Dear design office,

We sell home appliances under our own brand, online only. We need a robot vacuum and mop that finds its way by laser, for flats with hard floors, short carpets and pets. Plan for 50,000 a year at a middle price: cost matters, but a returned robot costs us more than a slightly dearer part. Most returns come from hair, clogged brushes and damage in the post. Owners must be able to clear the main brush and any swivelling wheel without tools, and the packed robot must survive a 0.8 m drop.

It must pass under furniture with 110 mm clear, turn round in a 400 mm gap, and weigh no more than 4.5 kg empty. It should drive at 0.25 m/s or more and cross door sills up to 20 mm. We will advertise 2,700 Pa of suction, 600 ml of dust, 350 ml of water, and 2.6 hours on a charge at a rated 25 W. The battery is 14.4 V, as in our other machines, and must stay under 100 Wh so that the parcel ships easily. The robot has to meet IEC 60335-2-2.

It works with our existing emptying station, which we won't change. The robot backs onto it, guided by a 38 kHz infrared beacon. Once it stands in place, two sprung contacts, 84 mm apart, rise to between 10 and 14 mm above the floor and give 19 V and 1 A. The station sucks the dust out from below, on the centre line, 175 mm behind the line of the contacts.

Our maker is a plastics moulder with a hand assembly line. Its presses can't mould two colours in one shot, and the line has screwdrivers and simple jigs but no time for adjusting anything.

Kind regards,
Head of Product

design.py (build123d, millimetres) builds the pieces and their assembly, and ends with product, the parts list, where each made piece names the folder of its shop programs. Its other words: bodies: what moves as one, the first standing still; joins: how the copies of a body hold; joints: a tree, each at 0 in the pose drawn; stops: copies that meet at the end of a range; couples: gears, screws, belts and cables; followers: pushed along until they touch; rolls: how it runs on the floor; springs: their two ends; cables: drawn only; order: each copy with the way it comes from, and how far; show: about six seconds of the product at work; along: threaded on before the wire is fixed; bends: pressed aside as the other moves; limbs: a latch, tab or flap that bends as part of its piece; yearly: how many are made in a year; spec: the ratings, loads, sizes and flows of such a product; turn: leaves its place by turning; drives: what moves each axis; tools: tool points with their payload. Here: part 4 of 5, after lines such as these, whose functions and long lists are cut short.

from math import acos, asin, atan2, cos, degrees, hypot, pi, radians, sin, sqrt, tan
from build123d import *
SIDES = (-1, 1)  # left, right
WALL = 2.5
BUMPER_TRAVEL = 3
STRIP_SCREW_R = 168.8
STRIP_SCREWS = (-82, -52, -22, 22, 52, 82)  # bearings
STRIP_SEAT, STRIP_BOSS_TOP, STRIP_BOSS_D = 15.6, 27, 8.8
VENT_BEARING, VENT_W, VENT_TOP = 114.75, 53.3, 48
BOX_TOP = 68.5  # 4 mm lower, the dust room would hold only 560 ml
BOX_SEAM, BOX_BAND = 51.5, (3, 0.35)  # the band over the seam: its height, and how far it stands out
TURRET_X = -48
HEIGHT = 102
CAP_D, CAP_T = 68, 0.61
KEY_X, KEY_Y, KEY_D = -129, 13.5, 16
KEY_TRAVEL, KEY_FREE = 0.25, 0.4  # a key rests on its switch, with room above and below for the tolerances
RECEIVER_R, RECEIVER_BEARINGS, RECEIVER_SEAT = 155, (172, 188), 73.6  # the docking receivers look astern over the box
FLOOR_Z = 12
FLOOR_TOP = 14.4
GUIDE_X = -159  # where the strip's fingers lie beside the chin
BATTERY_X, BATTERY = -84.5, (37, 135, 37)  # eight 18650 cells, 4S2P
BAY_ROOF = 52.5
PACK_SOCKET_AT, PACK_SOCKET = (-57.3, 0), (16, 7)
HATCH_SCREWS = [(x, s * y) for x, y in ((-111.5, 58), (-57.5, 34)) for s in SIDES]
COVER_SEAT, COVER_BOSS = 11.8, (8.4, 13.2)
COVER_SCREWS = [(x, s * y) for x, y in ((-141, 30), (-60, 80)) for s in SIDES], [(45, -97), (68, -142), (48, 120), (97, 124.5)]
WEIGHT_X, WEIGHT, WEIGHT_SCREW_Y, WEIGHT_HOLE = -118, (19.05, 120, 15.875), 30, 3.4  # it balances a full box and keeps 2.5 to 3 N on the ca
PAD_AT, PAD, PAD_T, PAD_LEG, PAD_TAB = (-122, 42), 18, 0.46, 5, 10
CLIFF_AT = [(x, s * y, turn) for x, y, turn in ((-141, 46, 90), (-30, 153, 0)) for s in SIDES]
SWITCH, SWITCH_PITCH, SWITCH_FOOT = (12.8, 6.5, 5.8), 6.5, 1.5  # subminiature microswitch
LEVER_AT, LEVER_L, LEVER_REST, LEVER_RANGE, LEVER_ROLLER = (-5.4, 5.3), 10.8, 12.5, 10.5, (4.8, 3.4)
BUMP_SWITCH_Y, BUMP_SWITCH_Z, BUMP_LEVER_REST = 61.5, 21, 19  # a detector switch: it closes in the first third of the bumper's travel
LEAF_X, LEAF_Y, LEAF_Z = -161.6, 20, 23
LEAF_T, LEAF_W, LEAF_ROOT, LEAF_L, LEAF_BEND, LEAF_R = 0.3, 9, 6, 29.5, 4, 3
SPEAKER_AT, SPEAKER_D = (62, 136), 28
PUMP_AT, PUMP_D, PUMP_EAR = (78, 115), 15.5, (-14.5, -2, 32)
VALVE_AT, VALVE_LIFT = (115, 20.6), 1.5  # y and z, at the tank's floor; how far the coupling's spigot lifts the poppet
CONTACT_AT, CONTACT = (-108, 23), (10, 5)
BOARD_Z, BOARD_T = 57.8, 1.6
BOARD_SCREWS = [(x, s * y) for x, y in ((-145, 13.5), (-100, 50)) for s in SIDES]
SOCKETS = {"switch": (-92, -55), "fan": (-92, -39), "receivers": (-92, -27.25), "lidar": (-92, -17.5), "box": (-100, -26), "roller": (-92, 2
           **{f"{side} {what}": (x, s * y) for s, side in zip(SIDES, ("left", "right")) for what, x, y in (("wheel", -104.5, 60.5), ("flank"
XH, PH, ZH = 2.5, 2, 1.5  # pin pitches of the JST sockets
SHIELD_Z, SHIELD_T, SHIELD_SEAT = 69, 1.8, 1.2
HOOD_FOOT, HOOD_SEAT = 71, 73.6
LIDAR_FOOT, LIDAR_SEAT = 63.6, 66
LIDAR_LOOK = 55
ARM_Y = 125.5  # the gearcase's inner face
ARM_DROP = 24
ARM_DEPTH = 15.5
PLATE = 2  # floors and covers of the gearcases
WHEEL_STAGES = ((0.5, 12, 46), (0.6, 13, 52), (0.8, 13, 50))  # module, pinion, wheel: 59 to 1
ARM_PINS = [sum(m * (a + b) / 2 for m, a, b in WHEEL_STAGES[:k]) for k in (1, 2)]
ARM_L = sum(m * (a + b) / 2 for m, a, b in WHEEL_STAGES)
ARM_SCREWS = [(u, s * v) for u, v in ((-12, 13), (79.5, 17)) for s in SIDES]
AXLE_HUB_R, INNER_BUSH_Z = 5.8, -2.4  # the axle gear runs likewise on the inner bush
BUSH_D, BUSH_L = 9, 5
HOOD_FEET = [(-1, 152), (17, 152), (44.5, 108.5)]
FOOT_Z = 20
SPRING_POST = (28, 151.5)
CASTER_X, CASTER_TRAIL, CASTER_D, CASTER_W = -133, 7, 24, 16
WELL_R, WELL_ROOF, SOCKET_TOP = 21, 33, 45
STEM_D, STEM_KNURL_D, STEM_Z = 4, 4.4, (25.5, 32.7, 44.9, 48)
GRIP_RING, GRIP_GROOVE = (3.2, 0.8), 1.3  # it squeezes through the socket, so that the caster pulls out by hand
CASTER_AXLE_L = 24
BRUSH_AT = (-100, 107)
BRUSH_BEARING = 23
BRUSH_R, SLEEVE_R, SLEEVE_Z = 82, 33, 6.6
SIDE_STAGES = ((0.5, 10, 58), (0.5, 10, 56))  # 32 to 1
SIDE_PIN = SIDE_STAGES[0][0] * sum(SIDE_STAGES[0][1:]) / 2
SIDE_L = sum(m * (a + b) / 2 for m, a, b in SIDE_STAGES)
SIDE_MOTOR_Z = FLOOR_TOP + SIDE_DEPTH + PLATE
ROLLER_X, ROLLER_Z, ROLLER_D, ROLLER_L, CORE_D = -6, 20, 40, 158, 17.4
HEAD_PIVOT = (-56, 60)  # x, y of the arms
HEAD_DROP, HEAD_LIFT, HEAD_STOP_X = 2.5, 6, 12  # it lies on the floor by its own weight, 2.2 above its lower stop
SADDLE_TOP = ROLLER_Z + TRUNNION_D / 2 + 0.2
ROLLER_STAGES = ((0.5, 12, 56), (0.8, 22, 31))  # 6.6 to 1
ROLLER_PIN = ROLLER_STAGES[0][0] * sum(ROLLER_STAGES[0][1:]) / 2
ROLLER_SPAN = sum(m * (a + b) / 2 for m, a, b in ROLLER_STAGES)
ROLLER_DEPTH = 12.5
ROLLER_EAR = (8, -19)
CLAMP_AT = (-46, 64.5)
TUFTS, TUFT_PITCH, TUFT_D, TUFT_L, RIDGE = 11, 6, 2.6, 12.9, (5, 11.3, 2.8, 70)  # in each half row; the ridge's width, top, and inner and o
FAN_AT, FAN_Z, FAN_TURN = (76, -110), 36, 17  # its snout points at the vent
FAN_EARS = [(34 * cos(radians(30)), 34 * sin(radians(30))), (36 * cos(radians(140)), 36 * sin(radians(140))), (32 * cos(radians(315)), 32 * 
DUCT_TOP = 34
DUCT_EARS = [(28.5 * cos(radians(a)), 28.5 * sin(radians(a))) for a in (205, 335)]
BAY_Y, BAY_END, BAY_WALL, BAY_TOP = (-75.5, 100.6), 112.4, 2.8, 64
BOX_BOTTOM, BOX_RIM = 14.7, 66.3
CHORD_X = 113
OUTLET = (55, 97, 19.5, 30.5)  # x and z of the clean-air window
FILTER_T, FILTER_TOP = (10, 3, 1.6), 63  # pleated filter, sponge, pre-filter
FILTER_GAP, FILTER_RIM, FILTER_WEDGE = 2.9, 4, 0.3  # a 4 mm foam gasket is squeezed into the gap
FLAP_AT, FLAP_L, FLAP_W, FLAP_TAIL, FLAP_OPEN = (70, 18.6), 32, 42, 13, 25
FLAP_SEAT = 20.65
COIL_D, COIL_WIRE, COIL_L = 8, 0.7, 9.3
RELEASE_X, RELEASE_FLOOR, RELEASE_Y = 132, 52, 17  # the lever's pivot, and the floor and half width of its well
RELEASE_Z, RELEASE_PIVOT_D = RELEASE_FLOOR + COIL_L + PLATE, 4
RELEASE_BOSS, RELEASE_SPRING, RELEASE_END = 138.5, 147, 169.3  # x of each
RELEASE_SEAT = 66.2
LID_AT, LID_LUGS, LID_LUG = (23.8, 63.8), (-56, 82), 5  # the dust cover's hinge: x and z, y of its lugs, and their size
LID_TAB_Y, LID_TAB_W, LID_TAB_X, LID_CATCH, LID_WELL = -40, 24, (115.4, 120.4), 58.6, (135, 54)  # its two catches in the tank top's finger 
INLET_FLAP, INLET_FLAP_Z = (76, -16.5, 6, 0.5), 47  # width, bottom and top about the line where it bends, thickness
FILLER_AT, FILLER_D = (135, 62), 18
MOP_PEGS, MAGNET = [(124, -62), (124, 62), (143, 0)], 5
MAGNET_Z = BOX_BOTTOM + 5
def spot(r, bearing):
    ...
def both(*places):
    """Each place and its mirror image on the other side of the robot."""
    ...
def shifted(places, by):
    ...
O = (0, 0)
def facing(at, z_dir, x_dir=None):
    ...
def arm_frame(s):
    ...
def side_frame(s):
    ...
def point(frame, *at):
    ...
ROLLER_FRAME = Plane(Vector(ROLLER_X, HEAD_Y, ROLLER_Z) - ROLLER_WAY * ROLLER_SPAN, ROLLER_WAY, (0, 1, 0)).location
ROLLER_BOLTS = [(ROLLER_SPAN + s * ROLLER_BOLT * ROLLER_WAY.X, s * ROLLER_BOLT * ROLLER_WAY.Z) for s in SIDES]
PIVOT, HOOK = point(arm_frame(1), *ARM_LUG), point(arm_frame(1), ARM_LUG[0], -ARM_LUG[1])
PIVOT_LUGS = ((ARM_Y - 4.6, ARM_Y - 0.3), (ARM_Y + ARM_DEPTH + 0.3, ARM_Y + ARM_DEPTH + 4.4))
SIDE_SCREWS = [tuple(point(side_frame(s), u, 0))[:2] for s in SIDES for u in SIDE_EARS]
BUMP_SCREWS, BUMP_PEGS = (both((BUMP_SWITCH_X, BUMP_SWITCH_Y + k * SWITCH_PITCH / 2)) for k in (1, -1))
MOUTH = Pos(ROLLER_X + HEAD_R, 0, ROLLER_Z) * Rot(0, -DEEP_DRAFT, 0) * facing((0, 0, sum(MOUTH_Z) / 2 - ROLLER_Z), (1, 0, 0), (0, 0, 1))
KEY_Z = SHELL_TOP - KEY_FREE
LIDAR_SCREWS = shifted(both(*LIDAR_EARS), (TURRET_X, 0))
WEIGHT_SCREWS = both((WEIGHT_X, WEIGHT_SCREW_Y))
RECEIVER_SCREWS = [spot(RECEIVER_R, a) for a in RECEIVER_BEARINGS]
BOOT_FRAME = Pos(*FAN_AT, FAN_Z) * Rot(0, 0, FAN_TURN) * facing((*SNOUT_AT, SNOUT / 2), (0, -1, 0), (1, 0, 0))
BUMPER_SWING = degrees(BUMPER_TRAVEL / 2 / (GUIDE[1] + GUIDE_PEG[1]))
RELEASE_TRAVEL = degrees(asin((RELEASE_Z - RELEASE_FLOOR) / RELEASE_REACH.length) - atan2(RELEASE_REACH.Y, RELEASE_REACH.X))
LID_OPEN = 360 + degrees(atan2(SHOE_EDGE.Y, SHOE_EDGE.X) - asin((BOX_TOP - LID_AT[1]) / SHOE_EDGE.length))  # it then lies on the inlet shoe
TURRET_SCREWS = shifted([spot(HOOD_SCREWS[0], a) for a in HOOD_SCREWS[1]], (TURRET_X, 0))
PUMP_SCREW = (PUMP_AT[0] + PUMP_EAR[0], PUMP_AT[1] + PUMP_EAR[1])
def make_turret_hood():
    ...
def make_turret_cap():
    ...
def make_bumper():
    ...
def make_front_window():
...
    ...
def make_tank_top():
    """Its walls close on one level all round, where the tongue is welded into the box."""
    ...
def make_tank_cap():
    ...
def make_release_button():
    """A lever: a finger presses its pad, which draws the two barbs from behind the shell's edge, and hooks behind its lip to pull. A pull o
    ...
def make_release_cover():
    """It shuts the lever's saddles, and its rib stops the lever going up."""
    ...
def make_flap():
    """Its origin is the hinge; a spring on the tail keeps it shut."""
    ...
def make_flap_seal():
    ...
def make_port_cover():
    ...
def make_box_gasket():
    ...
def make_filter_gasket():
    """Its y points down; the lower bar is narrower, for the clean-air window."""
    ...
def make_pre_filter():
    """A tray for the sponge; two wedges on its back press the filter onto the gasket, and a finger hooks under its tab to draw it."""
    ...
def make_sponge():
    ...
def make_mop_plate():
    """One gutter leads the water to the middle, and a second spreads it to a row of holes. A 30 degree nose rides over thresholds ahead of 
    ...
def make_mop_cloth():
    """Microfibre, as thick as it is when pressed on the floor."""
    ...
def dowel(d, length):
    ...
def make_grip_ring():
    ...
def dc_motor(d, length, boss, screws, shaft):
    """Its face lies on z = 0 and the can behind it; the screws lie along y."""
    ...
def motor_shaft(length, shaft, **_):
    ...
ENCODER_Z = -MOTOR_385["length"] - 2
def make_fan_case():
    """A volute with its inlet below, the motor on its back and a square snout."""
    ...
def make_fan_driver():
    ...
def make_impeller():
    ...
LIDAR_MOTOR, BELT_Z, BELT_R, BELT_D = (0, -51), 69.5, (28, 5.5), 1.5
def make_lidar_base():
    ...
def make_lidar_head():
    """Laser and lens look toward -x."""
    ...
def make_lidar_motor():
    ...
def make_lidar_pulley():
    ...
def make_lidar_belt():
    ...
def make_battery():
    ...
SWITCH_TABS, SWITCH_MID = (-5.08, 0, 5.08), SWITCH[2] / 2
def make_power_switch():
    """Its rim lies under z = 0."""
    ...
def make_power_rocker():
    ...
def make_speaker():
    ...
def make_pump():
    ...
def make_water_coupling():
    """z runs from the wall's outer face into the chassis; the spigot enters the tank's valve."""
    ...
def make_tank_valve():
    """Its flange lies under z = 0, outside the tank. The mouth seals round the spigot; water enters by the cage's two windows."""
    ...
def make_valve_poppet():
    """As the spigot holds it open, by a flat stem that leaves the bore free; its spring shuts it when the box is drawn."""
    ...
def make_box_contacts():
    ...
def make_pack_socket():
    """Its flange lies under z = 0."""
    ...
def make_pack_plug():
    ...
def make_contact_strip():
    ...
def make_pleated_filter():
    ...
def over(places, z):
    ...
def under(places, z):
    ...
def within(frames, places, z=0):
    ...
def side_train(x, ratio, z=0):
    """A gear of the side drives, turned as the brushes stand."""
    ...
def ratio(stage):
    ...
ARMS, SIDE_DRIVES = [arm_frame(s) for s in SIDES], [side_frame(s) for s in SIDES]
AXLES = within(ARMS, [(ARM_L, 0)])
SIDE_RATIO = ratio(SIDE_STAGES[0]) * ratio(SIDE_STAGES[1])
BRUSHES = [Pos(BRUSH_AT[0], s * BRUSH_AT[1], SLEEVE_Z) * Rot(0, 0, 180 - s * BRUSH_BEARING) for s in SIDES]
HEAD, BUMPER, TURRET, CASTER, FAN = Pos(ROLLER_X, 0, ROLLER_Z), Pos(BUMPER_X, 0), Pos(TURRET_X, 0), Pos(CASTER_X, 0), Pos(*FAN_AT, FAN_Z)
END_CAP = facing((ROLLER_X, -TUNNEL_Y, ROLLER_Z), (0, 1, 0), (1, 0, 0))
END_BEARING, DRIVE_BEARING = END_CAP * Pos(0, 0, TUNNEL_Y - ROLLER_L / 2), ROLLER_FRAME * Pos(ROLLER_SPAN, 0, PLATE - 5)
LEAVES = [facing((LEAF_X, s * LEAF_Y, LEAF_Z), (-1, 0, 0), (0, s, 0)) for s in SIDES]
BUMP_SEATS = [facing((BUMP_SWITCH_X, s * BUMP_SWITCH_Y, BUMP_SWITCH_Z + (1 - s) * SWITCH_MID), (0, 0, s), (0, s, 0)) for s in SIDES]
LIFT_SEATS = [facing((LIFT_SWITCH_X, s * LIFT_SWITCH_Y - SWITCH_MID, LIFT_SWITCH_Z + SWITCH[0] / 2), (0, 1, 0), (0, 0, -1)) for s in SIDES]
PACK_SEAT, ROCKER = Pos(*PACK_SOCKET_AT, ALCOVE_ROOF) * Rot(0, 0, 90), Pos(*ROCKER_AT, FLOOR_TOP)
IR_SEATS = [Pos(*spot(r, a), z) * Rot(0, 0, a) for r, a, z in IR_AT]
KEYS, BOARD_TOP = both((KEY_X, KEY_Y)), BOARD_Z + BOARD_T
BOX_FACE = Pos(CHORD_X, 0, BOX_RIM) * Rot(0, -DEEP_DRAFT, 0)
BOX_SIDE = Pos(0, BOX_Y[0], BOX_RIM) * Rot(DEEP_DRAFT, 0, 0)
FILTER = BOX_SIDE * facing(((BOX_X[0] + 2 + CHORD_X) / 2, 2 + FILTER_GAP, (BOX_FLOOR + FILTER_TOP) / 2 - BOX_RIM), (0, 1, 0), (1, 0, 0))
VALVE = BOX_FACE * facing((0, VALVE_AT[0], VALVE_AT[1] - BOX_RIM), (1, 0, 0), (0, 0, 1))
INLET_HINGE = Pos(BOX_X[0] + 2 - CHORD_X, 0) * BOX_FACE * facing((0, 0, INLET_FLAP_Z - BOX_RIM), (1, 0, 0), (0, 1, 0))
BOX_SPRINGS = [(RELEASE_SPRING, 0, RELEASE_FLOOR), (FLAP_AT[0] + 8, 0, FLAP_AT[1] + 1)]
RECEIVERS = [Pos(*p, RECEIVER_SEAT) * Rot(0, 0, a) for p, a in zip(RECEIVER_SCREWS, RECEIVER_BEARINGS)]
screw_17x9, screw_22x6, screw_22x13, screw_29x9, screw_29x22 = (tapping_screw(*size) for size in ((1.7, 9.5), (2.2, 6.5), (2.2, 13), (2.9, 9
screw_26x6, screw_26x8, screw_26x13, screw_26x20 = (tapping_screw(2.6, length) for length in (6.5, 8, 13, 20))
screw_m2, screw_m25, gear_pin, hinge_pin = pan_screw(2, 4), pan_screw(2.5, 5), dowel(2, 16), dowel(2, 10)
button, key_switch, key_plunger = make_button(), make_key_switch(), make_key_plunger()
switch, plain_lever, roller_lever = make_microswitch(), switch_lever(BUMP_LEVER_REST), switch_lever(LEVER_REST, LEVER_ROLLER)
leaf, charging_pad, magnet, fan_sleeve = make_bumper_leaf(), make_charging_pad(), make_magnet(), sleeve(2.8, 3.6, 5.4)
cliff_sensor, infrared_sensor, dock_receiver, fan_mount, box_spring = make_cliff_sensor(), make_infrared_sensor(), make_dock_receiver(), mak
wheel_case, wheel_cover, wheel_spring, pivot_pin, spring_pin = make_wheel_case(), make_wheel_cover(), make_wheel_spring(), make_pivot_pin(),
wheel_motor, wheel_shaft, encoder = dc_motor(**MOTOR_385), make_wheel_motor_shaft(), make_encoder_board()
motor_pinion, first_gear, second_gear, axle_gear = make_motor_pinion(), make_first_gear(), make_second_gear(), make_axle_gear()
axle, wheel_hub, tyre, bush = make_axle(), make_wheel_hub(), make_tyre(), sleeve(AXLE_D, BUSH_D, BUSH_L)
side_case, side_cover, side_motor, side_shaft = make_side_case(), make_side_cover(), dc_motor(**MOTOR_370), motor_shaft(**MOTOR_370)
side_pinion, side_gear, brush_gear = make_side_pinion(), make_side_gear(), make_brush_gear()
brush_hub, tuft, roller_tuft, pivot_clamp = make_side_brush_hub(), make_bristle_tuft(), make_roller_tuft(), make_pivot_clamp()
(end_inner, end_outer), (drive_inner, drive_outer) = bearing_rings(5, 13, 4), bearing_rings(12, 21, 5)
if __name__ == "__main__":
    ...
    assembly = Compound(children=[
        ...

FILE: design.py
        Rot(0, 0, -VENT_BEARING) * make_right_vent_panel(),  # Right vent panel-1
        TURRET * make_turret_hood(),  # Turret hood-1
        TURRET * Pos(0, 0, HEIGHT - CAP_T) * make_turret_cap(),  # Turret cap-1
        *[place * screw_26x8 for place in under(TURRET_SCREWS, HOOD_FOOT)],  # Turret screw
        TURRET * make_lidar_base(),  # Lidar base-1
        TURRET * Rot(0, 0, LIDAR_LOOK) * make_lidar_head(),  # Lidar head-1
        TURRET * Pos(*LIDAR_MOTOR) * make_lidar_motor(),  # Lidar motor-1
        TURRET * Pos(*LIDAR_MOTOR) * make_lidar_pulley(),  # Lidar pulley-1
        TURRET * make_lidar_belt(),  # Lidar belt-1
        *[place * screw_26x8 for place in over(LIDAR_SCREWS, LIDAR_SEAT)],  # Lidar screw
        BUMPER * make_bumper(),  # Bumper-1
        BUMPER * make_bumper_strip(),  # Bumper strip-1
        BUMPER * make_front_window(),  # Front window-1
        BUMPER * make_left_window(),  # Left window-1
        BUMPER * make_right_window(),  # Right window-1
        BUMPER * make_rub_strip(),  # Rub strip-1
        *[BUMPER * place * screw_26x8 for place in under([spot(STRIP_SCREW_R, a) for a in STRIP_SCREWS], STRIP_SEAT)],  # Strip screw
        *[place * leaf for place in LEAVES],  # Bumper leaf
        *[place * screw_22x6 for place in within(LEAVES, [O], LEAF_T)],  # Leaf screw
        *[place * switch for place in BUMP_SEATS],  # Bumper switch
        *[place * plain_lever for place in BUMP_SEATS],  # Bumper switch lever
        *[place * screw_17x9 for place in over(BUMP_SCREWS, BUMP_SWITCH_Z + SWITCH[2])],  # Switch screw
        *[place * wheel_case for place in ARMS],  # Wheel case
        *[place * wheel_cover for place in ARMS],  # Wheel cover
        *[place * screw_22x6 for place in within(ARMS, ARM_SCREWS, ARM_DEPTH + PLATE)],  # Wheel cover screw
        *[place * wheel_motor for place in ARMS],  # Wheel motor
        *[place * encoder for place in ARMS],  # Wheel encoder
        *[place * wheel_shaft for place in ARMS],  # Wheel motor shaft
        *[place * screw_m25 for place in within(ARMS + [ROLLER_FRAME], both((0, MOTOR_385["screws"][0])), PLATE)],  # Motor screw
        *[place * motor_pinion for place in within(ARMS + [ROLLER_FRAME], [O], PINION_Z)],  # Motor pinion
        *[place * gear_pin for place in within(ARMS, [(u, 0) for u in ARM_PINS], PIN_FLOOR)],  # Wheel gear pin
        *[place * first_gear for place in within(ARMS, [(ARM_PINS[0], 0)])],  # First gear
        *[place * second_gear for place in within(ARMS, [(ARM_PINS[1], 0)])],  # Second gear
        *[place * axle_gear for place in AXLES],  # Axle gear
        *[place * axle for place in AXLES],  # Axle
        *[place * bush for place in within(AXLES, [O], INNER_BUSH_Z)],  # Inner bush
        *[place * bush for place in within(AXLES, [O], ARM_DEPTH + PLATE - BUSH_L)],  # Outer bush
        *[place * wheel_hub for place in AXLES],  # Wheel hub
        *[place * tyre for place in AXLES],  # Tyre
        *[facing((PIVOT.X, s * PIVOT_LUGS[1][1], PIVOT.Z), (0, s, 0)) * pivot_pin for s in SIDES],  # Pivot pin
        *[facing((HOOK.X, s * (SPRING_POST[1] + 1.5), HOOK.Z), (0, s, 0)) * spring_pin for s in SIDES],  # Spring pin
        *[facing((SPRING_X[0], s * SPRING_POST[1], HOOK.Z), (1, 0, 0)) * wheel_spring for s in SIDES],  # Wheel spring
        Pos() * make_left_wheel_hood(),  # Left wheel hood-1
        Pos() * make_right_wheel_hood(),  # Right wheel hood-1
        *[place * screw_26x8 for place in over(both(*HOOD_FEET), FOOT_Z + PLATE)],  # Hood screw
        *[place * switch for place in LIFT_SEATS],  # Lift switch
        *[place * roller_lever for place in LIFT_SEATS],  # Lift switch lever
        CASTER * make_caster_fork(),  # Caster fork-1
        CASTER * Pos(0, 0, STEM_Z[0]) * make_caster_stem(),  # Caster stem-1
        CASTER * Pos(0, 0, SOCKET_TOP + GRIP_RING[1] / 2) * make_grip_ring(),  # Grip ring-1
        CASTER * facing((CASTER_TRAIL, 0, CASTER_D / 2), (0, 1, 0)) * make_caster_wheel(),  # Caster wheel-1
        CASTER * facing((CASTER_TRAIL, -CASTER_AXLE_L / 2, CASTER_D / 2), (0, -1, 0)) * make_caster_axle(),  # Caster axle-1
        *[place * side_case for place in SIDE_DRIVES],  # Side case
        *[place * side_cover for place in SIDE_DRIVES],  # Side cover
        *[place * screw_26x8 for place in over(SIDE_SCREWS, SIDE_MOTOR_Z)],  # Side case screw
        *[place * Rot(180, 0, 0) * screw_22x6 for place in within(SIDE_DRIVES, SIDE_POSTS)],  # Side cover screw
        *[place * side_motor for place in SIDE_DRIVES],  # Side motor
        *[place * side_shaft for place in SIDE_DRIVES],  # Side motor shaft
        *[place * screw_m2 for place in within(SIDE_DRIVES, both((0, MOTOR_370["screws"][0])), PLATE)],  # Side motor screw
        *[place * gear_pin for place in within(SIDE_DRIVES, [(SIDE_PIN, 0), (SIDE_L, 0)], SIDE_PIN_Z)],  # Side gear pin
        *[place * side_pinion for place in side_train(0, SIDE_RATIO, PINION_Z)],  # Side pinion
        *[place * side_gear for place in side_train(SIDE_PIN, ratio(SIDE_STAGES[1]))],  # Side gear
        *[place * brush_gear for place in side_train(SIDE_L, 1)],  # Brush gear
        *[place * brush_hub for place in BRUSHES],  # Side brush hub
        *[place * Rot(0, 0, a) * tuft for place in BRUSHES for a in (0, 120, 240)],  # Bristle tuft
        *[place * screw_26x8 for place in under(both(BRUSH_AT), SLEEVE_Z - 1.4)],  # Brush screw
        HEAD * make_brush_housing(),  # Brush housing-1
        HEAD * make_brush_guard(),  # Brush guard-1
        HEAD * Pos(17.5, 0, HEAD_FOOT - PLATE) * make_floor_lip(),  # Floor lip-1
        MOUTH * make_mouth_seal(),  # Mouth seal-1
        HEAD * make_roller_core(),  # Roller core-1
        HEAD * make_roller_blade(),  # Roller blade-1
        *[HEAD * seat * roller_tuft for seat in tuft_seats()],  # Roller tuft
        END_CAP * make_roller_end_cap(),  # Roller end cap-1
        END_BEARING * end_inner,  # End bearing inner ring-1
        END_BEARING * end_outer,  # End bearing outer ring-1
        DRIVE_BEARING * drive_inner,  # Drive bearing inner ring-1
        DRIVE_BEARING * drive_outer,  # Drive bearing outer ring-1
        ROLLER_FRAME * make_roller_case(),  # Roller case-1
        ROLLER_FRAME * make_roller_cover(),  # Roller cover-1
        ROLLER_FRAME * dc_motor(**MOTOR_385),  # Roller motor-1
        ROLLER_FRAME * motor_shaft(**MOTOR_385),  # Roller motor shaft-1
        ROLLER_FRAME * Pos(ROLLER_PIN, 0, PIN_FLOOR) * dowel(2, 14),  # Roller gear pin-1
        ROLLER_FRAME * Pos(ROLLER_PIN, 0) * make_roller_gear(),  # Roller gear-1
        ROLLER_FRAME * Pos(ROLLER_SPAN, 0) * make_drive_gear(),  # Drive gear-1
        *[place * screw_26x20 for place in within([ROLLER_FRAME], ROLLER_BOLTS, ROLLER_DEPTH + PLATE)],  # Roller case screw
        ROLLER_FRAME * Pos(*ROLLER_EAR, ROLLER_DEPTH + PLATE) * screw_22x6,  # Roller cover screw-1
        *[place * pivot_clamp for place in over(both(CLAMP_AT), SADDLE_TOP)],  # Pivot clamp
        *[place * screw_26x8 for place in over(both(CLAMP_AT), SADDLE_TOP + PLATE)],  # Clamp screw
        Pos(BATTERY_X, 0, BAY_ROOF - BATTERY[2]) * make_battery(),  # Battery-1
        PACK_SEAT * make_pack_socket(),  # Battery socket-1
        PACK_SEAT * make_pack_plug(),  # Battery plug-1
        Pos(BATTERY_X, 0, FLOOR_Z + PLATE) * make_battery_pad(),  # Battery pad-1
        Pos() * make_battery_hatch(),  # Battery hatch-1
        *[place * screw_26x8 for place in under(HATCH_SCREWS, FLOOR_Z)],  # Hatch screw
        Pos() * make_front_cover(),  # Front cover-1
        Pos() * make_rear_cover(),  # Rear cover-1
        *[place * screw_26x6 for place in under(sum(COVER_SCREWS, []), COVER_SEAT)],  # Cover screw
        *[place * charging_pad for place in over(both(PAD_AT), FLOOR_Z - PAD_T)],  # Charging pad
        *[Pos(x, y, FLOOR_TOP) * Rot(0, 0, turn) * cliff_sensor for x, y, turn in CLIFF_AT],  # Cliff sensor
        *[place * infrared_sensor for place in IR_SEATS],  # Infrared sensor
        *[place * screw_22x13 for place in within(IR_SEATS, [O], 8)],  # Sensor screw
        *[place * dock_receiver for place in RECEIVERS],  # Dock receiver
        *[place * screw_22x6 for place in under(RECEIVER_SCREWS, RECEIVER_SEAT - PLATE)],  # Receiver screw
        Pos(WEIGHT_X, 0, WELL_ROOF + WALL) * make_counterweight(),  # Counterweight-1
        *[place * screw_29x22 for place in over(WEIGHT_SCREWS, WELL_ROOF + WALL + WEIGHT[2])],  # Weight screw
        Pos(0, 0, BOARD_Z) * make_main_board(),  # Main board-1
        Pos() * make_board_shield(),  # Board shield-1
        *[place * screw_26x8 for place in over(BOARD_SCREWS, BOARD_TOP + SHIELD_SEAT)],  # Board screw
        *[place * key_switch for place in over(KEYS, BOARD_TOP)],  # Key switch
        *[place * key_plunger for place in over(KEYS, BOARD_TOP)],  # Key plunger
        ROCKER * make_power_switch(),  # Power switch-1
        ROCKER * make_power_rocker(),  # Power rocker-1
        Pos(*SPEAKER_AT, FLOOR_TOP) * make_speaker(),  # Speaker-1
        Pos(*PUMP_AT, FLOOR_TOP) * make_pump(),  # Pump-1
        Pos(*PUMP_SCREW, PUMP_EAR[2] + PLATE) * screw_26x8,  # Pump screw-1
        facing((BAY_END - 0.05, *VALVE_AT), (-1, 0, 0)) * make_water_coupling(),  # Water coupling-1
        facing((BAY_END - 0.05, *CONTACT_AT), (-1, 0, 0), (0, 1, 0)) * make_box_contacts(),  # Box contacts-1
        Pos(*FAN_AT) * make_fan_duct(),  # Fan duct-1
        *[place * screw_26x8 for place in over(shifted(DUCT_EARS, FAN_AT), FOOT_Z + PLATE)],  # Duct screw
        Pos(*FAN_AT, DUCT_TOP) * make_fan_seal(),  # Fan seal-1
        FAN * make_fan_case(),  # Fan case-1
        FAN * make_fan_driver(),  # Fan driver-1
        FAN * make_impeller(),  # Impeller-1
        *[place * fan_mount for place in within([FAN], FAN_EARS)],  # Fan mount
        *[place * fan_sleeve for place in within([FAN], FAN_EARS, -2)],  # Fan mount sleeve
        *[place * screw_26x13 for place in within([FAN], FAN_EARS, 3.4)],  # Fan screw
        BOOT_FRAME * make_exhaust_boot(),  # Exhaust boot-1
        Pos() * make_dust_box(),  # Dust box-1
        Pos() * make_inlet_shoe(),  # Inlet shoe-1
        Pos() * make_dust_cover(),  # Dust cover-1
        *[facing((LID_AT[0], y - s * LID_LUG / 2, LID_AT[1]), (0, s, 0)) * hinge_pin for s, y in zip(SIDES, LID_LUGS)],  # Hinge pin
        INLET_HINGE * make_inlet_flap(),  # Inlet flap-1
        Pos(0, 0, BOX_RIM - 3) * make_cover_gasket(),  # Cover gasket-1
        Pos() * make_tank_top(),  # Tank top-1
        Pos(*FILLER_AT, BOX_TOP - 2) * make_tank_cap(),  # Tank cap-1
        Pos() * make_release_button(),  # Release button-1
        Pos() * make_release_cover(),  # Release cover-1
        Pos(RELEASE_BOSS, 0, RELEASE_SEAT) * screw_26x8,  # Release screw-1
        *[Pos(*place) * box_spring for place in BOX_SPRINGS],  # Box spring
        Pos(FLAP_AT[0], 0, FLAP_AT[1]) * make_flap(),  # Flap-1
        Pos(0, 0, FLAP_SEAT - 1.5) * make_flap_seal(),  # Flap seal-1
        Pos() * make_port_cover(),  # Port cover-1
        BOX_SIDE * facing((sum(OUTLET[:2]) / 2, 0, sum(OUTLET[2:]) / 2 - BOX_RIM), (0, -1, 0), (1, 0, 0)) * make_box_gasket(),  # Box gasket-1
        FILTER * Pos(0, 0, -FILTER_GAP) * make_filter_gasket(),  # Filter gasket-1
        FILTER * make_pleated_filter(),  # Pleated filter-1
        FILTER * Pos(0, 0, FILTER_T[0]) * make_sponge(),  # Sponge-1
        FILTER * Pos(0, 0, sum(FILTER_T[:2])) * make_pre_filter(),  # Pre-filter-1
        VALVE * make_tank_valve(),  # Tank valve-1
        VALVE * make_valve_poppet(),  # Valve poppet-1
        BOX_FACE * facing((0, CONTACT_AT[0], CONTACT_AT[1] - BOX_RIM), (-1, 0, 0), (0, 1, 0)) * make_contact_strip(),  # Contact strip-1
        Pos() * make_mop_plate(),  # Mop plate-1
        *[place * magnet for place in over(MOP_PEGS, MAGNET_Z)],  # Box magnet
        *[place * magnet for place in over(MOP_PEGS, MAGNET_Z - MAGNET)],  # Mop magnet
        Pos() * make_mop_cloth(),  # Mop cloth-1
    ])

# ---- The product's description

UP, DOWN, AHEAD, BACK, LEFT, RIGHT = [0, 0, 1], [0, 0, -1], [-1, 0, 0], [1, 0, 0], [0, -1, 0], [0, 1, 0]
PAIR = list(zip((1, 2), SIDES, ("left", "right")))
WHITE, BLACK, GREY, SMOKE, IVORY = "#f7f7f7 plastic", "#1b1b1c plastic", "#d2d2d4 plastic", "#3a3a3c plastic", "#ece8dc plastic"
POM, HEADED = "acetal (POM)", "cold-heading steel C10C"
BOX_OUT = {"release": RELEASE_TRAVEL, "box": 260}


def made(material, finish, *names, **more):
    return {name: {"folder": name.lower().replace(" ", "_").replace("-", "_"), "material": material, "finish": finish, **more} for name in names}


def standard(size, *names):
    return {name: {"bought": size} for name in names}


def unit(what, *parts):
    """Each part is a name, a material, a finish and its grams; a motor's can adds its tapped holes."""
    return {p[0]: {"bought": what, "material": p[1], "finish": p[2], "grams": p[3], **({"threads": p[4]} if p[4:] else {})} for p in parts}


def tapped(motor, pitch):
    y, d = motor["screws"]
    return [{"male": False, "d": d, "pitch": pitch, "from": [0, s * y, 0], "to": [0, s * y, -3.6]} for s in SIDES]


def no(n, *names):
    return [f"{name}-{n}" for name in names]


def each(name, count, group=1):
    """The copies of a piece, in groups of count."""
    return [f"{name}-{count * (group - 1) + k + 1}" for k in range(count)]


def joined(how, base, *copies):
    return [[copy, base, how] for copy in copies]


def joint(kind, name, on, at, axis, span=None, **more):
    return {"name": name, "type": kind, "on": on, "moves": name, "at": list(at), "axis": list(axis), **({"range": span} if span else {}), **more}


def geared(follows, drive, stage, *between):
    return {"follows": follows, "drive": drive, "ratio": ratio(stage), "between": list(between)}


def put(copies, way=None, travel=30):
    return {"put": [copies] if isinstance(copies, str) else copies, **({"from": list(way), "travel": travel} if way else {})}


def loom(d, colours, first, *way, last, body="frame", pitch=None, level=False):
    """Cores of these colours side by side; first and last are a place and the direction there, pitch is that of the socket's pins. A level one lies flat."""
    places = [Vector(p) for p in (first[0], *way, last[0])]
    heads = [Vector(first[1]), *[(b - a).normalized() for a, b in zip(places, places[2:])], Vector(last[1])]
    across = [Vector(first[2] if first[2:] else RIGHT)]
    for head in heads[1:]:
        side = Vector(across[-1].X, across[-1].Y) if level else across[-1]
        across.append((side - head * side.dot(head)).normalized())
    cores = []
    for k, colour in enumerate(colours.split()):
        start, *middle, end = [[round(v, 2) for v in p + side * step * (k - colours.count(" ") / 2)] for p, side, step in zip(places, across, [pitch or d] + [d] * len(places))]
        cores.append({"d": d, "finish": f"{colour} rubber", "through": [["frame", start, first[1]], *[["frame", p] for p in middle], [body, end, last[1]]]})
    return cores


def plug(name, along=0, high=6):
    """The mouth of an upright socket; those on the board's sides lie along x."""
    (x, y), row = SOCKETS[name], BACK if abs(SOCKETS[name][1]) > 60 else RIGHT
    return Vector(x, y, BOARD_TOP + high) + Vector(row) * along, UP, row


def front_plug(name, along=0):
    return (SOCKETS[name][0] - 3, SOCKETS[name][1] + along, BOARD_TOP + 2), AHEAD


def sensor_top(k, along):
    return point(IR_SEATS[k], 0, along, 8), DOWN


def side_leads(n, s, side):
    """The leads that the left and the right half have alike."""
    at = lambda *way: [(x, s * y, z) for x, y, z in way]
    terminal = lambda k: (point(side_frame(s), 0, k * s * MOTOR_370["d"] * 0.33, -MOTOR_370["length"] - 4), DOWN)
    lift_tab = lambda x: point(LIFT_SEATS[n - 1], x, -4.4, SWITCH_MID + s * 0.6)
    bump_tab = lambda x: point(BUMP_SEATS[n - 1], x, -3.6, SWITCH_MID + s * 0.6)
    return [
        # the wheel's lead lies in a bow, which is its slack for the arm's drop
        *loom(1.0, "red black blue green yellow white", plug(f"{side} wheel"), *at((-100, 65.5, 69.5), (-88, 71, 66.5), (-70, 66, 61), (-62, 75, 60)), last=(point(arm_frame(s), -10, -5 * s, ENCODER_Z - 3.4), DOWN), body=f"{side} arm", pitch=PH),
        *loom(1.1, "red", plug(f"{side} brush", 1), *at((-122, 66, 69.5), (-115.5, 73, 67)), last=terminal(1)),
        *loom(1.1, "black", plug(f"{side} brush", -1), *at((-129, 66, 70), (-127.3, 79, 68.5)), last=terminal(-1)),
        *loom(0.8, "white", plug(f"{side} flank", 3.1, 4.2), *at((-109.5, 68, 70), (-88, 101.5, 70.5), (-58, 128, 70.5), (-38, 138, 70.5), (-25, 138.6, 70.6)), last=(lift_tab(SWITCH_TABS[0]), [0, -s, 0])),
        *loom(0.8, "black", plug(f"{side} flank", 1.9, 4.2), *at((-110.7, 68, 70), (-89, 102.5, 70.5), (-59, 129, 70.5), (-38, 139, 69.6), (-23, 139.4, 68.8)), last=(lift_tab(SWITCH_TABS[1]), [0, -s, 0])),
        *loom(0.7, "red yellow black", plug(f"{side} flank", 0, 4.2), *at((-112.5, 68.5, 70), (-90, 104, 70.5), (-62, 133, 70.5), (-40, 150, 70.5), (-30, 157, 65), (-29, 157, 52), (-30, 154, 36)),
              last=((-30, s * 153, FLOOR_TOP + 11), DOWN)),
        *loom(0.7, "red yellow black", front_plug(f"{side} front"), *at((-149.5, 42, 56), (-146, 45, 43), (-141.5, 46, 33)), last=((-141, s * 46, FLOOR_TOP + 11), DOWN)),
        *loom(0.8, "white", front_plug(f"{side} front", 1.6 * s), *at((-149.5, 45.6, 57), (-143, 52.6, 46), (-137.2, 56.4, 33)), last=(bump_tab(SWITCH_TABS[0]), DOWN)),
        *loom(0.8, "black", front_plug(f"{side} front", 2.4 * s), *at((-149.5, 46.7, 57), (-143, 55, 46), (-137.2, 60.5, 33)), last=(bump_tab(SWITCH_TABS[1]), DOWN)),
        *loom(0.7, "red blue black", front_plug(f"{side} front", 4 * s), *at((-149.5, 51, 60), (-146, 63, 56)), last=sensor_top(n, -5.5 * s)),
        *loom(1.3, "black" if s < 0 else "red", front_plug("dock", s * PH), *at((-158, 2, 57.5), (-153, 4, 52.5), (-140, 8.5, 51.5), (-131, 25, 46), (-130.8, 40, 30)),
              last=((PAD_AT[0] - PAD / 2 + PAD_T / 2, s * PAD_AT[1], FLOOR_Z - PAD_T + PAD_LEG), DOWN))]


def rear_lead(colours, socket, k, *way, last, pitch=ZH):
    """Two leads run side by side over the right wheel's hood."""
    trunk = [(-92 - 2 * k, 66, 70.8), (-94 - 2 * k, 84, 68), (-80 - 2 * k, 112 + k, 67.5), (-58 - k, 136 + 2 * k, 69), (-30, 141 + 2 * k, 66), (24, 141 + 2 * k, 65)]
    return loom(0.9, colours, plug(socket), *trunk, *way, last=last, pitch=pitch)


def wheel_module(n, s, side):
    out, back = [0, s, 0], [0, -s, 0]
    return [
        {"group": f"{side} axle", "steps": [put(no(n, "Axle")), put(no(n, "Axle gear"), out, 20)]},
        {"group": f"{side} cover", "steps": [put(no(n, "Wheel cover")), put(no(n, "Outer bush"), back, 10)]},
        {"group": f"{side} tyre", "steps": [put(no(n, "Wheel hub")), put(no(n, "Tyre"), back, 25)]},
        {"group": f"{side} motor", "steps": [put(no(n, "Wheel motor", "Wheel encoder", "Wheel motor shaft")), put(no(n, "Motor pinion"), out, 15)]},
        {"group": f"{side} module", "steps": [
            put(no(n, "Wheel case")), put(no(n, "Inner bush") + each("Wheel gear pin", 2, n) + no(n, "Spring pin"), out), put(f"@{side} motor", back), put(each("Motor screw", 2, n), out),
            put(no(n, "First gear"), out), put(f"@{side} axle", out, 40), put(no(n, "Second gear"), out), put(f"@{side} cover", out), put(each("Wheel cover screw", 4, n), out), put(f"@{side} tyre", back)]},
        put(f"@{side} module", UP, 90), put(no(n, "Pivot pin"), out, 35),
        {"group": f"{side} hood", "steps": [put(f"{side.title()} wheel hood-1"), put(no(n, "Lift switch", "Lift switch lever"), UP, 20)]},
        put(f"@{side} hood", UP, 70), put([f"Hood screw-{n + k}" for k in (0, 2, 4)], UP, 70)]


def side_drive(n, s, side):
    return [
        {"group": f"{side} side motor", "steps": [put(no(n, "Side motor", "Side motor shaft")), put(no(n, "Side pinion"), DOWN, 15)]},
        {"group": f"{side} side drive", "steps": [
            put(no(n, "Side case")), put(each("Side gear pin", 2, n), DOWN), put(f"@{side} side motor", UP), put(each("Side motor screw", 2, n), DOWN),
            put(no(n, "Side gear"), DOWN), put(no(n, "Brush gear"), DOWN), put(no(n, "Side cover"), DOWN), put(each("Side cover screw", 2, n), UP, 50)]},
        put(f"@{side} side drive", UP, 80), put(each("Side case screw", 2, n), UP, 60)]


def side_brush(n, s, side):
    tufts = [put(copy, point(Rot(0, 0, 180 - s * BRUSH_BEARING + a), 1, 0), 15) for copy, a in zip(each("Bristle tuft", 3, n), (0, 120, 240))]
    return [{"group": f"{side} brush", "steps": [put(no(n, "Side brush hub")), *tufts]}, put(f"@{side} brush", DOWN), put(no(n, "Brush screw"), DOWN)]


ROLLER_TUFTS = each("Roller tuft", 4 * TUFTS)

product = {
    "name": "Lidar robot vacuum and mop",
    "yearly": 50000,
    "pieces": {
        **made("PC-ABS", WHITE, "Top shell", "Deck", "Bumper", "Turret hood"),
        **made("PC-ABS", BLACK, "Chassis", "Front cover", "Rear cover", "Bumper strip", "Battery hatch", "Left wheel hood", "Right wheel hood", "Brush housing", "Brush guard", "Fan duct", "Mop plate"),
        **made("ABS", BLACK, "Roller core", "Flap", "Pre-filter", "Release button", "Release cover"),
        **made("PC", SMOKE, "Dust box", "Dust cover", "Tank top", "Port cover", "Inlet shoe"),
        **made("PC V0", "clear", "Board shield"),
        **made("PA6-GF30", BLACK, "Wheel case", "Wheel cover", "Wheel hub", "Side case", "Side cover", "Roller case", "Roller cover"),
        **made("ABS", GREY, "Button plate", "Button"),
        **made("PC", SMOKE, "Front window", "Left window", "Right window", "Left vent panel", "Right vent panel"),
        **made(POM, IVORY, "First gear", "Axle gear", "Brush gear", "Drive gear", "Pivot clamp", "Roller end cap"),
        **made(POM, BLACK, "Caster fork"),
        **made("PA6", IVORY, "Second gear", "Side gear", "Roller gear", "Caster wheel"),
        **made("TPU", "black rubber", "Side brush hub"),
        **made("rubber NR", "black rubber", "Tyre"),
        **made("rubber EPDM", "black rubber", "Rub strip", "Mouth seal", "Floor lip", "Exhaust boot", "Inlet flap"),
        **made("TPU", "grey rubber", "Roller blade"),
        **made("silicone", "grey rubber", "Tank cap"),
        **made("foam", "black rubber", "Battery pad", "Fan seal", "Flap seal", "Box gasket", "Cover gasket", "Filter gasket", "Sponge"),
        **made("fabric", "#8d9096 plastic", "Mop cloth"),
        **made("aluminium 5052-H32", "aluminium", "Turret cap"),
        **made("brass C260", "nickel", "Charging pad"),
        **made("stainless steel 304", "stainless steel", "Contact strip"),
        **made("stainless spring steel 301", "stainless steel", "Bumper leaf", flexible=True),
        **made("brass C360", "brass", "Motor pinion", "Side pinion"),
        **made(HEADED, "nickel", "Axle", "Caster stem"),
        **made("stainless steel 304", "stainless steel", "Caster axle"),
        **made(HEADED, "zinc steel", "Pivot pin", "Spring pin"),
        **made("mild steel S235", "zinc steel", "Counterweight"),
        **made("stainless steel 304", "stainless steel", "Wheel spring", "Box spring"),
        **made("FR4", "green", "Main board"),
        **standard("TAPPING 1.7x9.5", "Switch screw"),
        **standard("TAPPING 2.2x6.5", "Leaf screw", "Wheel cover screw", "Roller cover screw", "Side cover screw", "Receiver screw"),
        **standard("TAPPING 2.2x13", "Sensor screw"),
        **standard("TAPPING 2.6x6.5", "Cover screw"),
        **standard("TAPPING 2.6x8", "Lidar screw", "Board screw", "Strip screw", "Side case screw", "Brush screw", "Clamp screw", "Pump screw", "Release screw", "Turret screw", "Hood screw", "Hatch screw", "Duct screw"),
        **standard("TAPPING 2.6x13", "Fan screw"),
        **standard("TAPPING 2.6x20", "Roller case screw"),
        **standard("TAPPING 2.9x9.5", "Shell screw"),
        **standard("TAPPING 2.9x22", "Weight screw"),
        **standard("ISO7045 M2.5x5", "Motor screw"),  # with a locking patch
        **standard("ISO7045 M2x4", "Side motor screw"),  # with a locking patch
        **standard("ISO2338 2x10", "Hinge pin"),
        **standard("ISO2338 2x14", "Roller gear pin"),
        **standard("ISO2338 2x16", "Wheel gear pin", "Side gear pin"),
        **standard("ORING 3.2x0.8", "Grip ring"),
        **standard("MAGNET 5x5", "Box magnet", "Mop magnet"),
        **standard("BEARING 695", "End bearing inner ring", "End bearing outer ring"),
        **standard("BEARING 6801", "Drive bearing inner ring", "Drive bearing outer ring"),
        **unit("sintered bronze bush 5 x 9 x 5", ("Inner bush", "bronze", "bronze", 1.5)),
        **unit("sintered bronze bush 5 x 9 x 5", ("Outer bush", "bronze", "bronze", 1.5)),
        **unit("DC motor RS-385 12 V 9500 rpm 8 W with Hall encoder", ("Wheel motor", "steel", "zinc steel", 80, tapped(MOTOR_385, 0.45)), ("Wheel encoder", "FR4", "green", 3), ("Wheel motor shaft", "steel", "steel", 4)),
        **unit("DC motor RS-385 12 V 9500 rpm 8 W", ("Roller motor", "steel", "zinc steel", 80, tapped(MOTOR_385, 0.45)), ("Roller motor shaft", "steel", "steel", 1.2)),
        **unit("DC motor RK-370 12 V 6000 rpm 2 W", ("Side motor", "steel", "zinc steel", 50, tapped(MOTOR_370, 0.4)), ("Side motor shaft", "steel", "steel", 1)),
        **unit("brushless suction fan motor 14.4 V 30 W 26000 rpm 2700 Pa with driver", ("Fan case", "PC", BLACK, 120), ("Fan driver", "FR4", "green", 6), ("Impeller", "PC", BLACK, 24)),
        **unit("rubber damping grommet with steel sleeve", ("Fan mount", "rubber", "grey rubber", 0.2), ("Fan mount sleeve", "steel", "zinc steel", 0.17)),
        **unit("360 degree laser distance scanner 5 V 2 W with DC motor and belt", ("Lidar base", "ABS", BLACK, 65), ("Lidar head", "ABS", BLACK, 105), ("Lidar motor", "steel", "zinc steel", 22),
               ("Lidar pulley", POM, BLACK, 1), ("Lidar belt", "rubber", "black rubber", 0.5)),
        **unit("Li-ion battery pack 4S2P 14.4 V 5200 mAh with protection board and thermistor", ("Battery", "PVC", "#2b62b8 plastic", 400)),
        **unit("snap-in panel socket, 5 pins at 2.5", ("Battery socket", "PA6", IVORY, 0.8)),
        **unit("keyed cable plug, 5 pins at 2.5", ("Battery plug", "PA6", IVORY, 0.5)),
        **unit("snap-in infrared cliff sensor 3.3 V", ("Cliff sensor", "PC", BLACK, 2)),
        **unit("infrared emitter and receiver module 3.3 V", ("Infrared sensor", "PC", BLACK, 2)),
        **unit("infrared beacon receiver module 38 kHz 3.3 V", ("Dock receiver", "PC", BLACK, 1)),
        **unit("lever detector switch 12.8 x 6.5 x 5.8, 0.3 N, closes after 0.8 of its 3.2 mm", ("Bumper switch", "PBT", BLACK, 0.5), ("Bumper switch lever", "stainless steel 301", "stainless steel", 0.1)),
        **unit("roller lever microswitch 12.8 x 6.5 x 5.8, 3 A", ("Lift switch", "PBT", BLACK, 0.5), ("Lift switch lever", "stainless steel 301", "stainless steel", 0.2)),
        **unit("tactile switch 6 x 6 x 5, surface mount, 1.6 N", ("Key switch", "PBT", BLACK, 0.2), ("Key plunger", "PBT", BLACK, 0.05)),
        **unit("snap-in rocker switch 21 x 15, 10 A", ("Power switch", "PA6", BLACK, 2.8), ("Power rocker", "PA6", BLACK, 0.9)),
        **unit("loudspeaker 28 mm 8 ohm 1 W", ("Speaker", "steel", "black plastic", 7)),
        **unit("diaphragm water pump 5 V 1 W", ("Pump", "PP", IVORY, 20)),
        **unit("bulkhead water coupling 8 mm with spigot and hose barb", ("Water coupling", "PC", IVORY, 0.4)),
        **unit("sprung poppet valve 7 mm for water tanks, opened by a spigot", ("Tank valve", "PC", IVORY, 0.3), ("Valve poppet", POM, IVORY, 0.05)),
        **unit("snap-in spring contact block, 2 pins", ("Box contacts", "PA6", BLACK, 0.6)),
        **unit("pleated HEPA filter element 83 x 46 x 10", ("Pleated filter", "PP", WHITE, 12)),
        **unit("tuft of nylon bristles", ("Bristle tuft", "nylon", "#2c2c2e plastic", 0.4)),
        **unit("tuft of nylon bristles with its staple", ("Roller tuft", "nylon", "#2c2c2e plastic", 0.08)),
    },
    "bodies": {
        "frame": ["Chassis-1"],
        "bumper": no(1, "Bumper", "Bumper strip", "Front window", "Left window", "Right window", "Rub strip") + each("Strip screw", 6),
        "caster": no(1, "Caster fork", "Caster stem", "Grip ring", "Caster axle"),
        "caster wheel": ["Caster wheel-1"],
        "brush head": no(1, "Brush housing", "Brush guard", "Floor lip", "Mouth seal", "Roller end cap", "End bearing inner ring", "Drive bearing outer ring", "Roller case", "Roller cover", "Roller motor",
                         "Roller gear pin", "Roller cover screw") + each("Roller case screw", 2) + each("Motor screw", 2, 3),
        "roller": no(1, "Roller core", "End bearing outer ring", "Drive bearing inner ring", "Drive gear", "Roller blade") + ROLLER_TUFTS,
        "roller gear": ["Roller gear-1"],
        "roller rotor": ["Roller motor shaft-1", "Motor pinion-3"],
        "fan": ["Impeller-1"],
        "lidar": ["Lidar head-1"],
        "lidar rotor": ["Lidar pulley-1"],
        "rocker": ["Power rocker-1"],
        "box": no(1, "Dust box", "Inlet shoe", "Inlet flap", "Filter gasket", "Tank top", "Tank cap", "Release cover", "Release screw", "Flap seal", "Port cover", "Box gasket", "Pleated filter", "Sponge", "Pre-filter", "Tank valve",
                  "Contact strip", "Mop plate", "Mop cloth") + each("Hinge pin", 2) + each("Box spring", 2) + each("Box magnet", 3) + each("Mop magnet", 3),
        "lid": ["Dust cover-1", "Cover gasket-1"],
        "poppet": ["Valve poppet-1"],
        "release": ["Release button-1"],
        "flap": ["Flap-1"],
        **{f"{side} {body}": copies for n, s, side in PAIR for body, copies in {
            "arm": no(n, "Wheel case", "Wheel cover", "Wheel motor", "Wheel encoder", "Inner bush", "Outer bush", "Spring pin") + each("Wheel cover screw", 4, n) + each("Motor screw", 2, n) + each("Wheel gear pin", 2, n),
            "wheel": no(n, "Axle", "Axle gear", "Wheel hub", "Tyre"),
            "second gear": no(n, "Second gear"),
            "first gear": no(n, "First gear"),
            "wheel rotor": no(n, "Wheel motor shaft", "Motor pinion"),
            "brush": no(n, "Brush gear", "Side brush hub", "Brush screw") + each("Bristle tuft", 3, n),
            "side gear": no(n, "Side gear"),
            "brush rotor": no(n, "Side motor shaft", "Side pinion"),
            "key": no(n, "Button"),
            "key switch": no(n, "Key plunger"),
            "bumper switch": no(n, "Bumper switch lever"),
            "lift switch": no(n, "Lift switch lever")}.items()},
    },
    "joins": [
        *joined("snap", "Top shell-1", "Deck-1"),
        *joined("glue", "Top shell-1", *no(1, "Button plate", "Left vent panel", "Right vent panel")),
        *joined("glue", "Turret hood-1", "Turret cap-1"),
        *joined("glue", "Bumper-1", *no(1, "Front window", "Left window", "Right window", "Rub strip")),
        *joined("press", "Chassis-1", *each("Charging pad", 2), *each("Pivot pin", 2)),
        *joined("snap", "Chassis-1", *each("Cliff sensor", 4), *no(1, "Power switch", "Box contacts", "Battery socket")),
        *joined("glue", "Chassis-1", "Speaker-1", "Water coupling-1", "Fan duct-1"),  # the duct stands in a bead of sealant
        ["Battery plug-1", "Battery socket-1", "press"],
        *joined("glue", "Battery hatch-1", "Battery pad-1"),
        *joined("glue", "Fan duct-1", "Fan seal-1"),
        *joined("solder", "Main board-1", *each("Key switch", 2)),
        *joined("press", "Caster fork-1", "Caster stem-1", "Caster axle-1"),
        *joined("snap", "Brush housing-1", "Brush guard-1"),
        *joined("glue", "Brush housing-1", "Mouth seal-1"),
        *joined("glue", "Brush guard-1", "Floor lip-1"),
        ["Roller core-1", "Roller blade-1", "overmould"],
        *joined("press", "Roller core-1", *ROLLER_TUFTS),
        ["Exhaust boot-1", "Fan case-1", "press"],
        *[[f"Side brush hub-{n}", copy, "overmould"] for n in (1, 2) for copy in each("Bristle tuft", 3, n)],
        *joined("glue", "Roller case-1", "Drive bearing outer ring-1"),
        ["End bearing outer ring-1", "Roller core-1", "press"], ["End bearing inner ring-1", "Roller end cap-1", "press"],
        ["Drive bearing inner ring-1", "Drive gear-1", "press"], ["Motor pinion-3", "Roller motor shaft-1", "glue"],
        *joined("weld", "Dust box-1", "Tank top-1", "Port cover-1", "Inlet shoe-1"),  # ultrasonic
        *joined("glue", "Dust box-1", "Tank valve-1", *each("Hinge pin", 2)),  # a press fit would craze the polycarbonate
        ["Cover gasket-1", "Dust cover-1", "glue"],
        *joined("glue", "Dust box-1", "Flap seal-1", "Box gasket-1", "Filter gasket-1", "Inlet flap-1", "Contact strip-1", *each("Box magnet", 3)),
        *joined("glue", "Mop plate-1", *each("Mop magnet", 3)),
        *[no(n, "Mop magnet", "Box magnet") + ["magnet"] for n in (1, 2, 3)],
        ["Tank cap-1", "Tank top-1", "press"],
        ["Mop cloth-1", "Mop plate-1", "sew"],  # hook-and-loop tape, so that it peels off for washing
        *[[*pair, "press"] for n, s, side in PAIR for pair in (
            *[(copy, f"Wheel case-{n}") for copy in no(n, "Inner bush", "Spring pin")],
            no(n, "Outer bush", "Wheel cover"), no(n, "Axle gear", "Axle"), no(n, "Wheel hub", "Axle"), (f"Lift switch-{n}", f"{side.title()} wheel hood-1"))],
        *[no(n, "Wheel hub", "Tyre") + ["overmould"] for n in (1, 2)],
        *[no(n, *pair) + ["glue"] for n in (1, 2) for pair in (("Motor pinion", "Wheel motor shaft"), ("Side pinion", "Side motor shaft"))],
    ],
    "joints": [
        *[j for n, s, side in PAIR for j in (
            joint("hinge", f"{side} arm", "frame", (PIVOT.X, s * ARM_Y, PIVOT.Z), RIGHT, [0, ARM_DROP], lifted=True),
            joint("hinge", f"{side} wheel", f"{side} arm", point(arm_frame(s), ARM_L, 0), LEFT),
            joint("hinge", f"{side} second gear", f"{side} arm", point(arm_frame(s), ARM_PINS[1], 0), LEFT),
            joint("hinge", f"{side} first gear", f"{side} arm", point(arm_frame(s), ARM_PINS[0], 0), LEFT),
            joint("hinge", f"{side} wheel rotor", f"{side} arm", point(arm_frame(s), 0, 0), LEFT),
            joint("hinge", f"{side} brush", "frame", point(side_frame(s), SIDE_L, 0), [0, 0, s]),
            joint("hinge", f"{side} side gear", "frame", point(side_frame(s), SIDE_PIN, 0), [0, 0, s]),
            joint("hinge", f"{side} brush rotor", "frame", point(side_frame(s), 0, 0), [0, 0, s]),
            joint("slide", f"{side} key", "frame", (KEY_X, s * KEY_Y, KEY_Z), DOWN, [-KEY_FREE, KEY_TRAVEL], holds_by=no(n, "Key plunger", "Button")),
            joint("slide", f"{side} key switch", "frame", (KEY_X, s * KEY_Y, BOARD_TOP), DOWN, [0, KEY_TRAVEL]),
            joint("hinge", f"{side} bumper switch", "frame", point(BUMP_SEATS[n - 1], *LEVER_AT, SWITCH_MID), [0, 0, -s], [0, BUMP_LEVER_REST - 2]),
            joint("hinge", f"{side} lift switch", "frame", point(LIFT_SEATS[n - 1], *LEVER_AT, SWITCH_MID), LEFT, [0, LEVER_RANGE]))],
        joint("hinge", "caster", "frame", (CASTER_X, 0, WELL_ROOF), UP),
        joint("hinge", "caster wheel", "caster", (CASTER_X + CASTER_TRAIL, 0, CASTER_D / 2), LEFT),
        joint("hinge", "brush head", "frame", (HEAD_PIVOT[0], 0, ROLLER_Z), LEFT, [-HEAD_DROP, HEAD_LIFT], lifted=True, holds_by="load"),
        joint("hinge", "roller", "brush head", (ROLLER_X, 0, ROLLER_Z), LEFT),
        joint("hinge", "roller gear", "brush head", point(ROLLER_FRAME, ROLLER_PIN, 0), LEFT),
        joint("hinge", "roller rotor", "brush head", point(ROLLER_FRAME, 0, 0), LEFT),
        joint("hinge", "fan", "frame", (*FAN_AT, FAN_Z), UP),
        joint("hinge", "lidar", "frame", (TURRET_X, 0, BELT_Z), UP),
        joint("hinge", "lidar rotor", "frame", point(TURRET, *LIDAR_MOTOR, BELT_Z), UP),
        joint("turn-slide", "bumper", "frame", (GUIDE_X, 0, LEAF_Z), BACK, {"slide": [0, BUMPER_TRAVEL], "turn": [-BUMPER_SWING, BUMPER_SWING]}, about=UP, after={"bumper.slide": BUMPER_TRAVEL / 2}),
        joint("hinge", "rocker", "frame", point(ROCKER, 0, 0, -1), LEFT, [0, 20], holds_by=["Power rocker-1", "Power switch-1"]),
        joint("slide", "box", "frame", (CHORD_X, 0, BOX_BOTTOM), BACK, [0, BOX_OUT["box"]], comes_out=True, after={"release": RELEASE_TRAVEL}),
        joint("hinge", "release", "box", (RELEASE_X, 0, RELEASE_Z), RIGHT, [0, RELEASE_TRAVEL]),
        joint("hinge", "lid", "box", (LID_AT[0], 0, LID_AT[1]), LEFT, [0, LID_OPEN], holds_by=["Dust cover-1", "Tank top-1"], after={**BOX_OUT, "left catch": 4.5, "right catch": 4.5}),
        joint("slide", "poppet", "box", point(VALVE, 0, 0), point(VALVE, 0, 0, 1) - point(VALVE, 0, 0), [-VALVE_LIFT, 0]),
        joint("hinge", "flap", "box", (FLAP_AT[0], 0, FLAP_AT[1]), LEFT, [0, FLAP_OPEN]),
    ],
    "limbs": [
        *[{"name": f"{side} catch", "of": "Dust cover-1", "box": [[CHORD_X + 2, y - 3, LID_WELL[1]], [LID_TAB_X[1] + 1, y + 3, BOX_RIM - 0.5]], "at": [CHORD_X, y, BOX_RIM - 0.5], "axis": [-s, 0, 0], "range": [0, 4.5]}
          for n, s, side in PAIR for y in [LID_TAB_Y + s * (LID_TAB_W / 2 - 1)]],
        {"name": "inlet flap", "of": "Inlet flap-1", "box": [[-INLET_FLAP[0], INLET_FLAP[1] - 1, -1], [INLET_FLAP[0], 0, 1]], "at": list(point(INLET_HINGE, 0, 0, INLET_FLAP[3])), "axis": LEFT, "range": [0, 70]},
    ],
    "stops": [
        *[{"joint": f"{side} arm", "at": at, "between": [f"Wheel case-{n}", f"{side.title()} wheel hood-1"]} for n, s, side in PAIR for at in (0, ARM_DROP)],
        *[{"joint": f"{side} key", "at": at, "between": [f"Button-{n}", other]} for n, s, side in PAIR for at, other in ((-KEY_FREE, "Button plate-1"), (KEY_TRAVEL, f"Key plunger-{n}"))],
        *[{"joint": "bumper.slide", "at": at, "between": [copy, "Chassis-1"]} for at, copy in ((0, "Bumper strip-1"), (BUMPER_TRAVEL, "Bumper-1"))],
        {"joint": "brush head", "at": -HEAD_DROP, "between": ["Brush housing-1", "Chassis-1"]},
        {"joint": "brush head", "at": HEAD_LIFT, "between": ["Brush housing-1", "Top shell-1"]},
        {"joint": "release", "at": 0, "between": ["Release button-1", "Release cover-1"]},
        {"joint": "release", "at": RELEASE_TRAVEL, "between": ["Release button-1", "Tank top-1"]},
        *[{"joint": "lid", "at": at, "between": ["Dust cover-1", other]} for at, other in ((0, "Dust box-1"), (LID_OPEN, "Inlet shoe-1"))],
        {"joint": "flap", "at": FLAP_OPEN, "between": ["Flap-1", "Port cover-1"]},
    ],
    "couples": [
        *[c for n, s, side in PAIR for c in (
            geared(f"{side} second gear", f"{side} wheel", WHEEL_STAGES[2], *no(n, "Second gear", "Axle gear")),
            geared(f"{side} first gear", f"{side} second gear", WHEEL_STAGES[1], *no(n, "First gear", "Second gear")),
            geared(f"{side} wheel rotor", f"{side} first gear", WHEEL_STAGES[0], *no(n, "Motor pinion", "First gear")),
            geared(f"{side} side gear", f"{side} brush", SIDE_STAGES[1], *no(n, "Side gear", "Brush gear")),
            geared(f"{side} brush rotor", f"{side} side gear", SIDE_STAGES[0], *no(n, "Side pinion", "Side gear")))],
        geared("roller gear", "roller", ROLLER_STAGES[1], "Roller gear-1", "Drive gear-1"),
        geared("roller rotor", "roller gear", ROLLER_STAGES[0], "Motor pinion-3", "Roller gear-1"),
        {"follows": "lidar rotor", "drive": "lidar", "between": ["Lidar pulley-1", "Lidar head-1"], "belt": "Lidar belt-1"},
    ],
    "followers": [f for n, s, side in PAIR for f in (
        {"joint": f"{side} key switch", "between": no(n, "Key plunger", "Button"), "toward": -1},
        {"joint": f"{side} bumper switch", "between": [f"Bumper switch lever-{n}", "Bumper-1"], "toward": -1},
        {"joint": f"{side} lift switch", "between": no(n, "Lift switch lever", "Wheel case"), "toward": -1})] + [
        {"joint": "poppet", "between": ["Valve poppet-1", "Water coupling-1"], "toward": -1}],
    "bends": [[leaf_copy, "Bumper-1"] for leaf_copy in each("Bumper leaf", 2)],
    "springs": [
        *[{"copy": f"Wheel spring-{n}", "from": ["frame", [SPRING_X[1], s * SPRING_POST[1], HOOK.Z]], "to": [f"{side} arm", [SPRING_X[0], s * SPRING_POST[1], HOOK.Z]]} for n, s, side in PAIR],
        {"copy": "Box spring-1", "from": ["box", list(BOX_SPRINGS[0])], "to": ["release", [*BOX_SPRINGS[0][:2], BOX_SPRINGS[0][2] + COIL_L]]},
        {"copy": "Box spring-2", "from": ["box", [*BOX_SPRINGS[1][:2], BOX_SPRINGS[1][2] + COIL_L]], "to": ["flap", list(BOX_SPRINGS[1])]},
    ],
    "rolls": {"along": AHEAD, "wheels": [["left wheel", "Tyre-1"], ["right wheel", "Tyre-2"], ["caster wheel", "Caster wheel-1"]]},
    "drives": [  # the bridges limit each 385 motor to 1.65 A, or 0.018 N m
        *[{"joint": f"{side} wheel", "by": no(n, "Wheel motor", "Wheel motor shaft"), "rated": 0.35, "peak": 0.7, "speed": 490} for n, s, side in PAIR],
        *[{"joint": f"{side} brush", "by": no(n, "Side motor", "Side motor shaft"), "rated": 0.06, "peak": 0.25, "speed": 900} for n, s, side in PAIR],
        {"joint": "roller", "by": ["Roller motor-1", "Roller motor shaft-1"], "rated": 0.045, "peak": 0.09, "speed": 7200},
        {"joint": "fan", "by": ["Fan case-1", "Impeller-1"], "rated": 0.008, "peak": 0.016, "speed": 156000},
        {"joint": "lidar", "by": ["Lidar motor-1", "Lidar pulley-1"], "rated": 0.002, "peak": 0.008, "speed": 1800},
    ],
    "tools": [{"on": "Roller core-1", "at": [ROLLER_X, 0, 0], "payload_kg": 0}, {"on": "Dust box-1", "at": [CHORD_X, 0, BOX_SEAM], "payload_kg": 0.55}],  # 350 ml of water and 600 ml of dust
    # Rails: battery 14.4 V (16.8 V full), 4.4 A at most, through a 6.3 A fuse and the power switch, which must be on to charge; 5 V, 2 A from a step-down converter that battery or dock feeds; 3.3 V, 0.5 A from a linear regulator.
    # Dock: 19 V, 1 A into a stand-alone charger. Asleep, the controller switches off the 5 V of computer and lidar and the 3.3 V of the sensors.
    # Wheel motors: a 3.6 A bridge each, set to 1.65 A, with the Hall encoder in the same lead. Roller motor: a third bridge. Pump and lidar motor: a low-side switch each; side motors: the same, with a shunt and a 0.3 A resettable fuse. Pulsing holds each at its rated voltage.
    # Fan: its own driver, on the battery rail, with speed command and tachometer. Lidar: 5 V and a serial line to the navigation computer. Speaker: a bridge amplifier.
    # Inputs: flank leads for lift switches, side cliff sensors and the wall sensor; front leads for bumper switches, front cliff and infrared sensors; a lead each for the docking receivers and the box contacts.
    # A lift switch closes when its wheel hangs, and stops the drives; the power switch cuts them.
    "cables": [
        *[lead for side in PAIR for lead in side_leads(*side)],
        *loom(1.4, "red red white black black", plug("battery", 0, 7), (-87, 44, 70.5), (-74, 53, 64), (-59, 51, 58), (-55.5, 37, 49.5), (-57.3, 11, 48.5), last=(point(PACK_SEAT, 0, 0, 7), DOWN), pitch=XH),
        # the pack's own lead is long enough to plug and draw with the pack lying beside the robot
        *loom(1.4, "red red white black black", (point(PACK_SEAT, 0, 0, -4.5), DOWN), *[(PACK_SOCKET_AT[0], y, z) for y, z in ((-4, 24.5), (-12, 27), (-19, 29.5), (-23.5, 24), (-18.5, 18.6), (0, 18), (16, 18.6), (22.5, 23))], (-59, 21.5, 28),
              last=((BATTERY_X + BATTERY[0] / 2, 17, 29), AHEAD), pitch=XH),
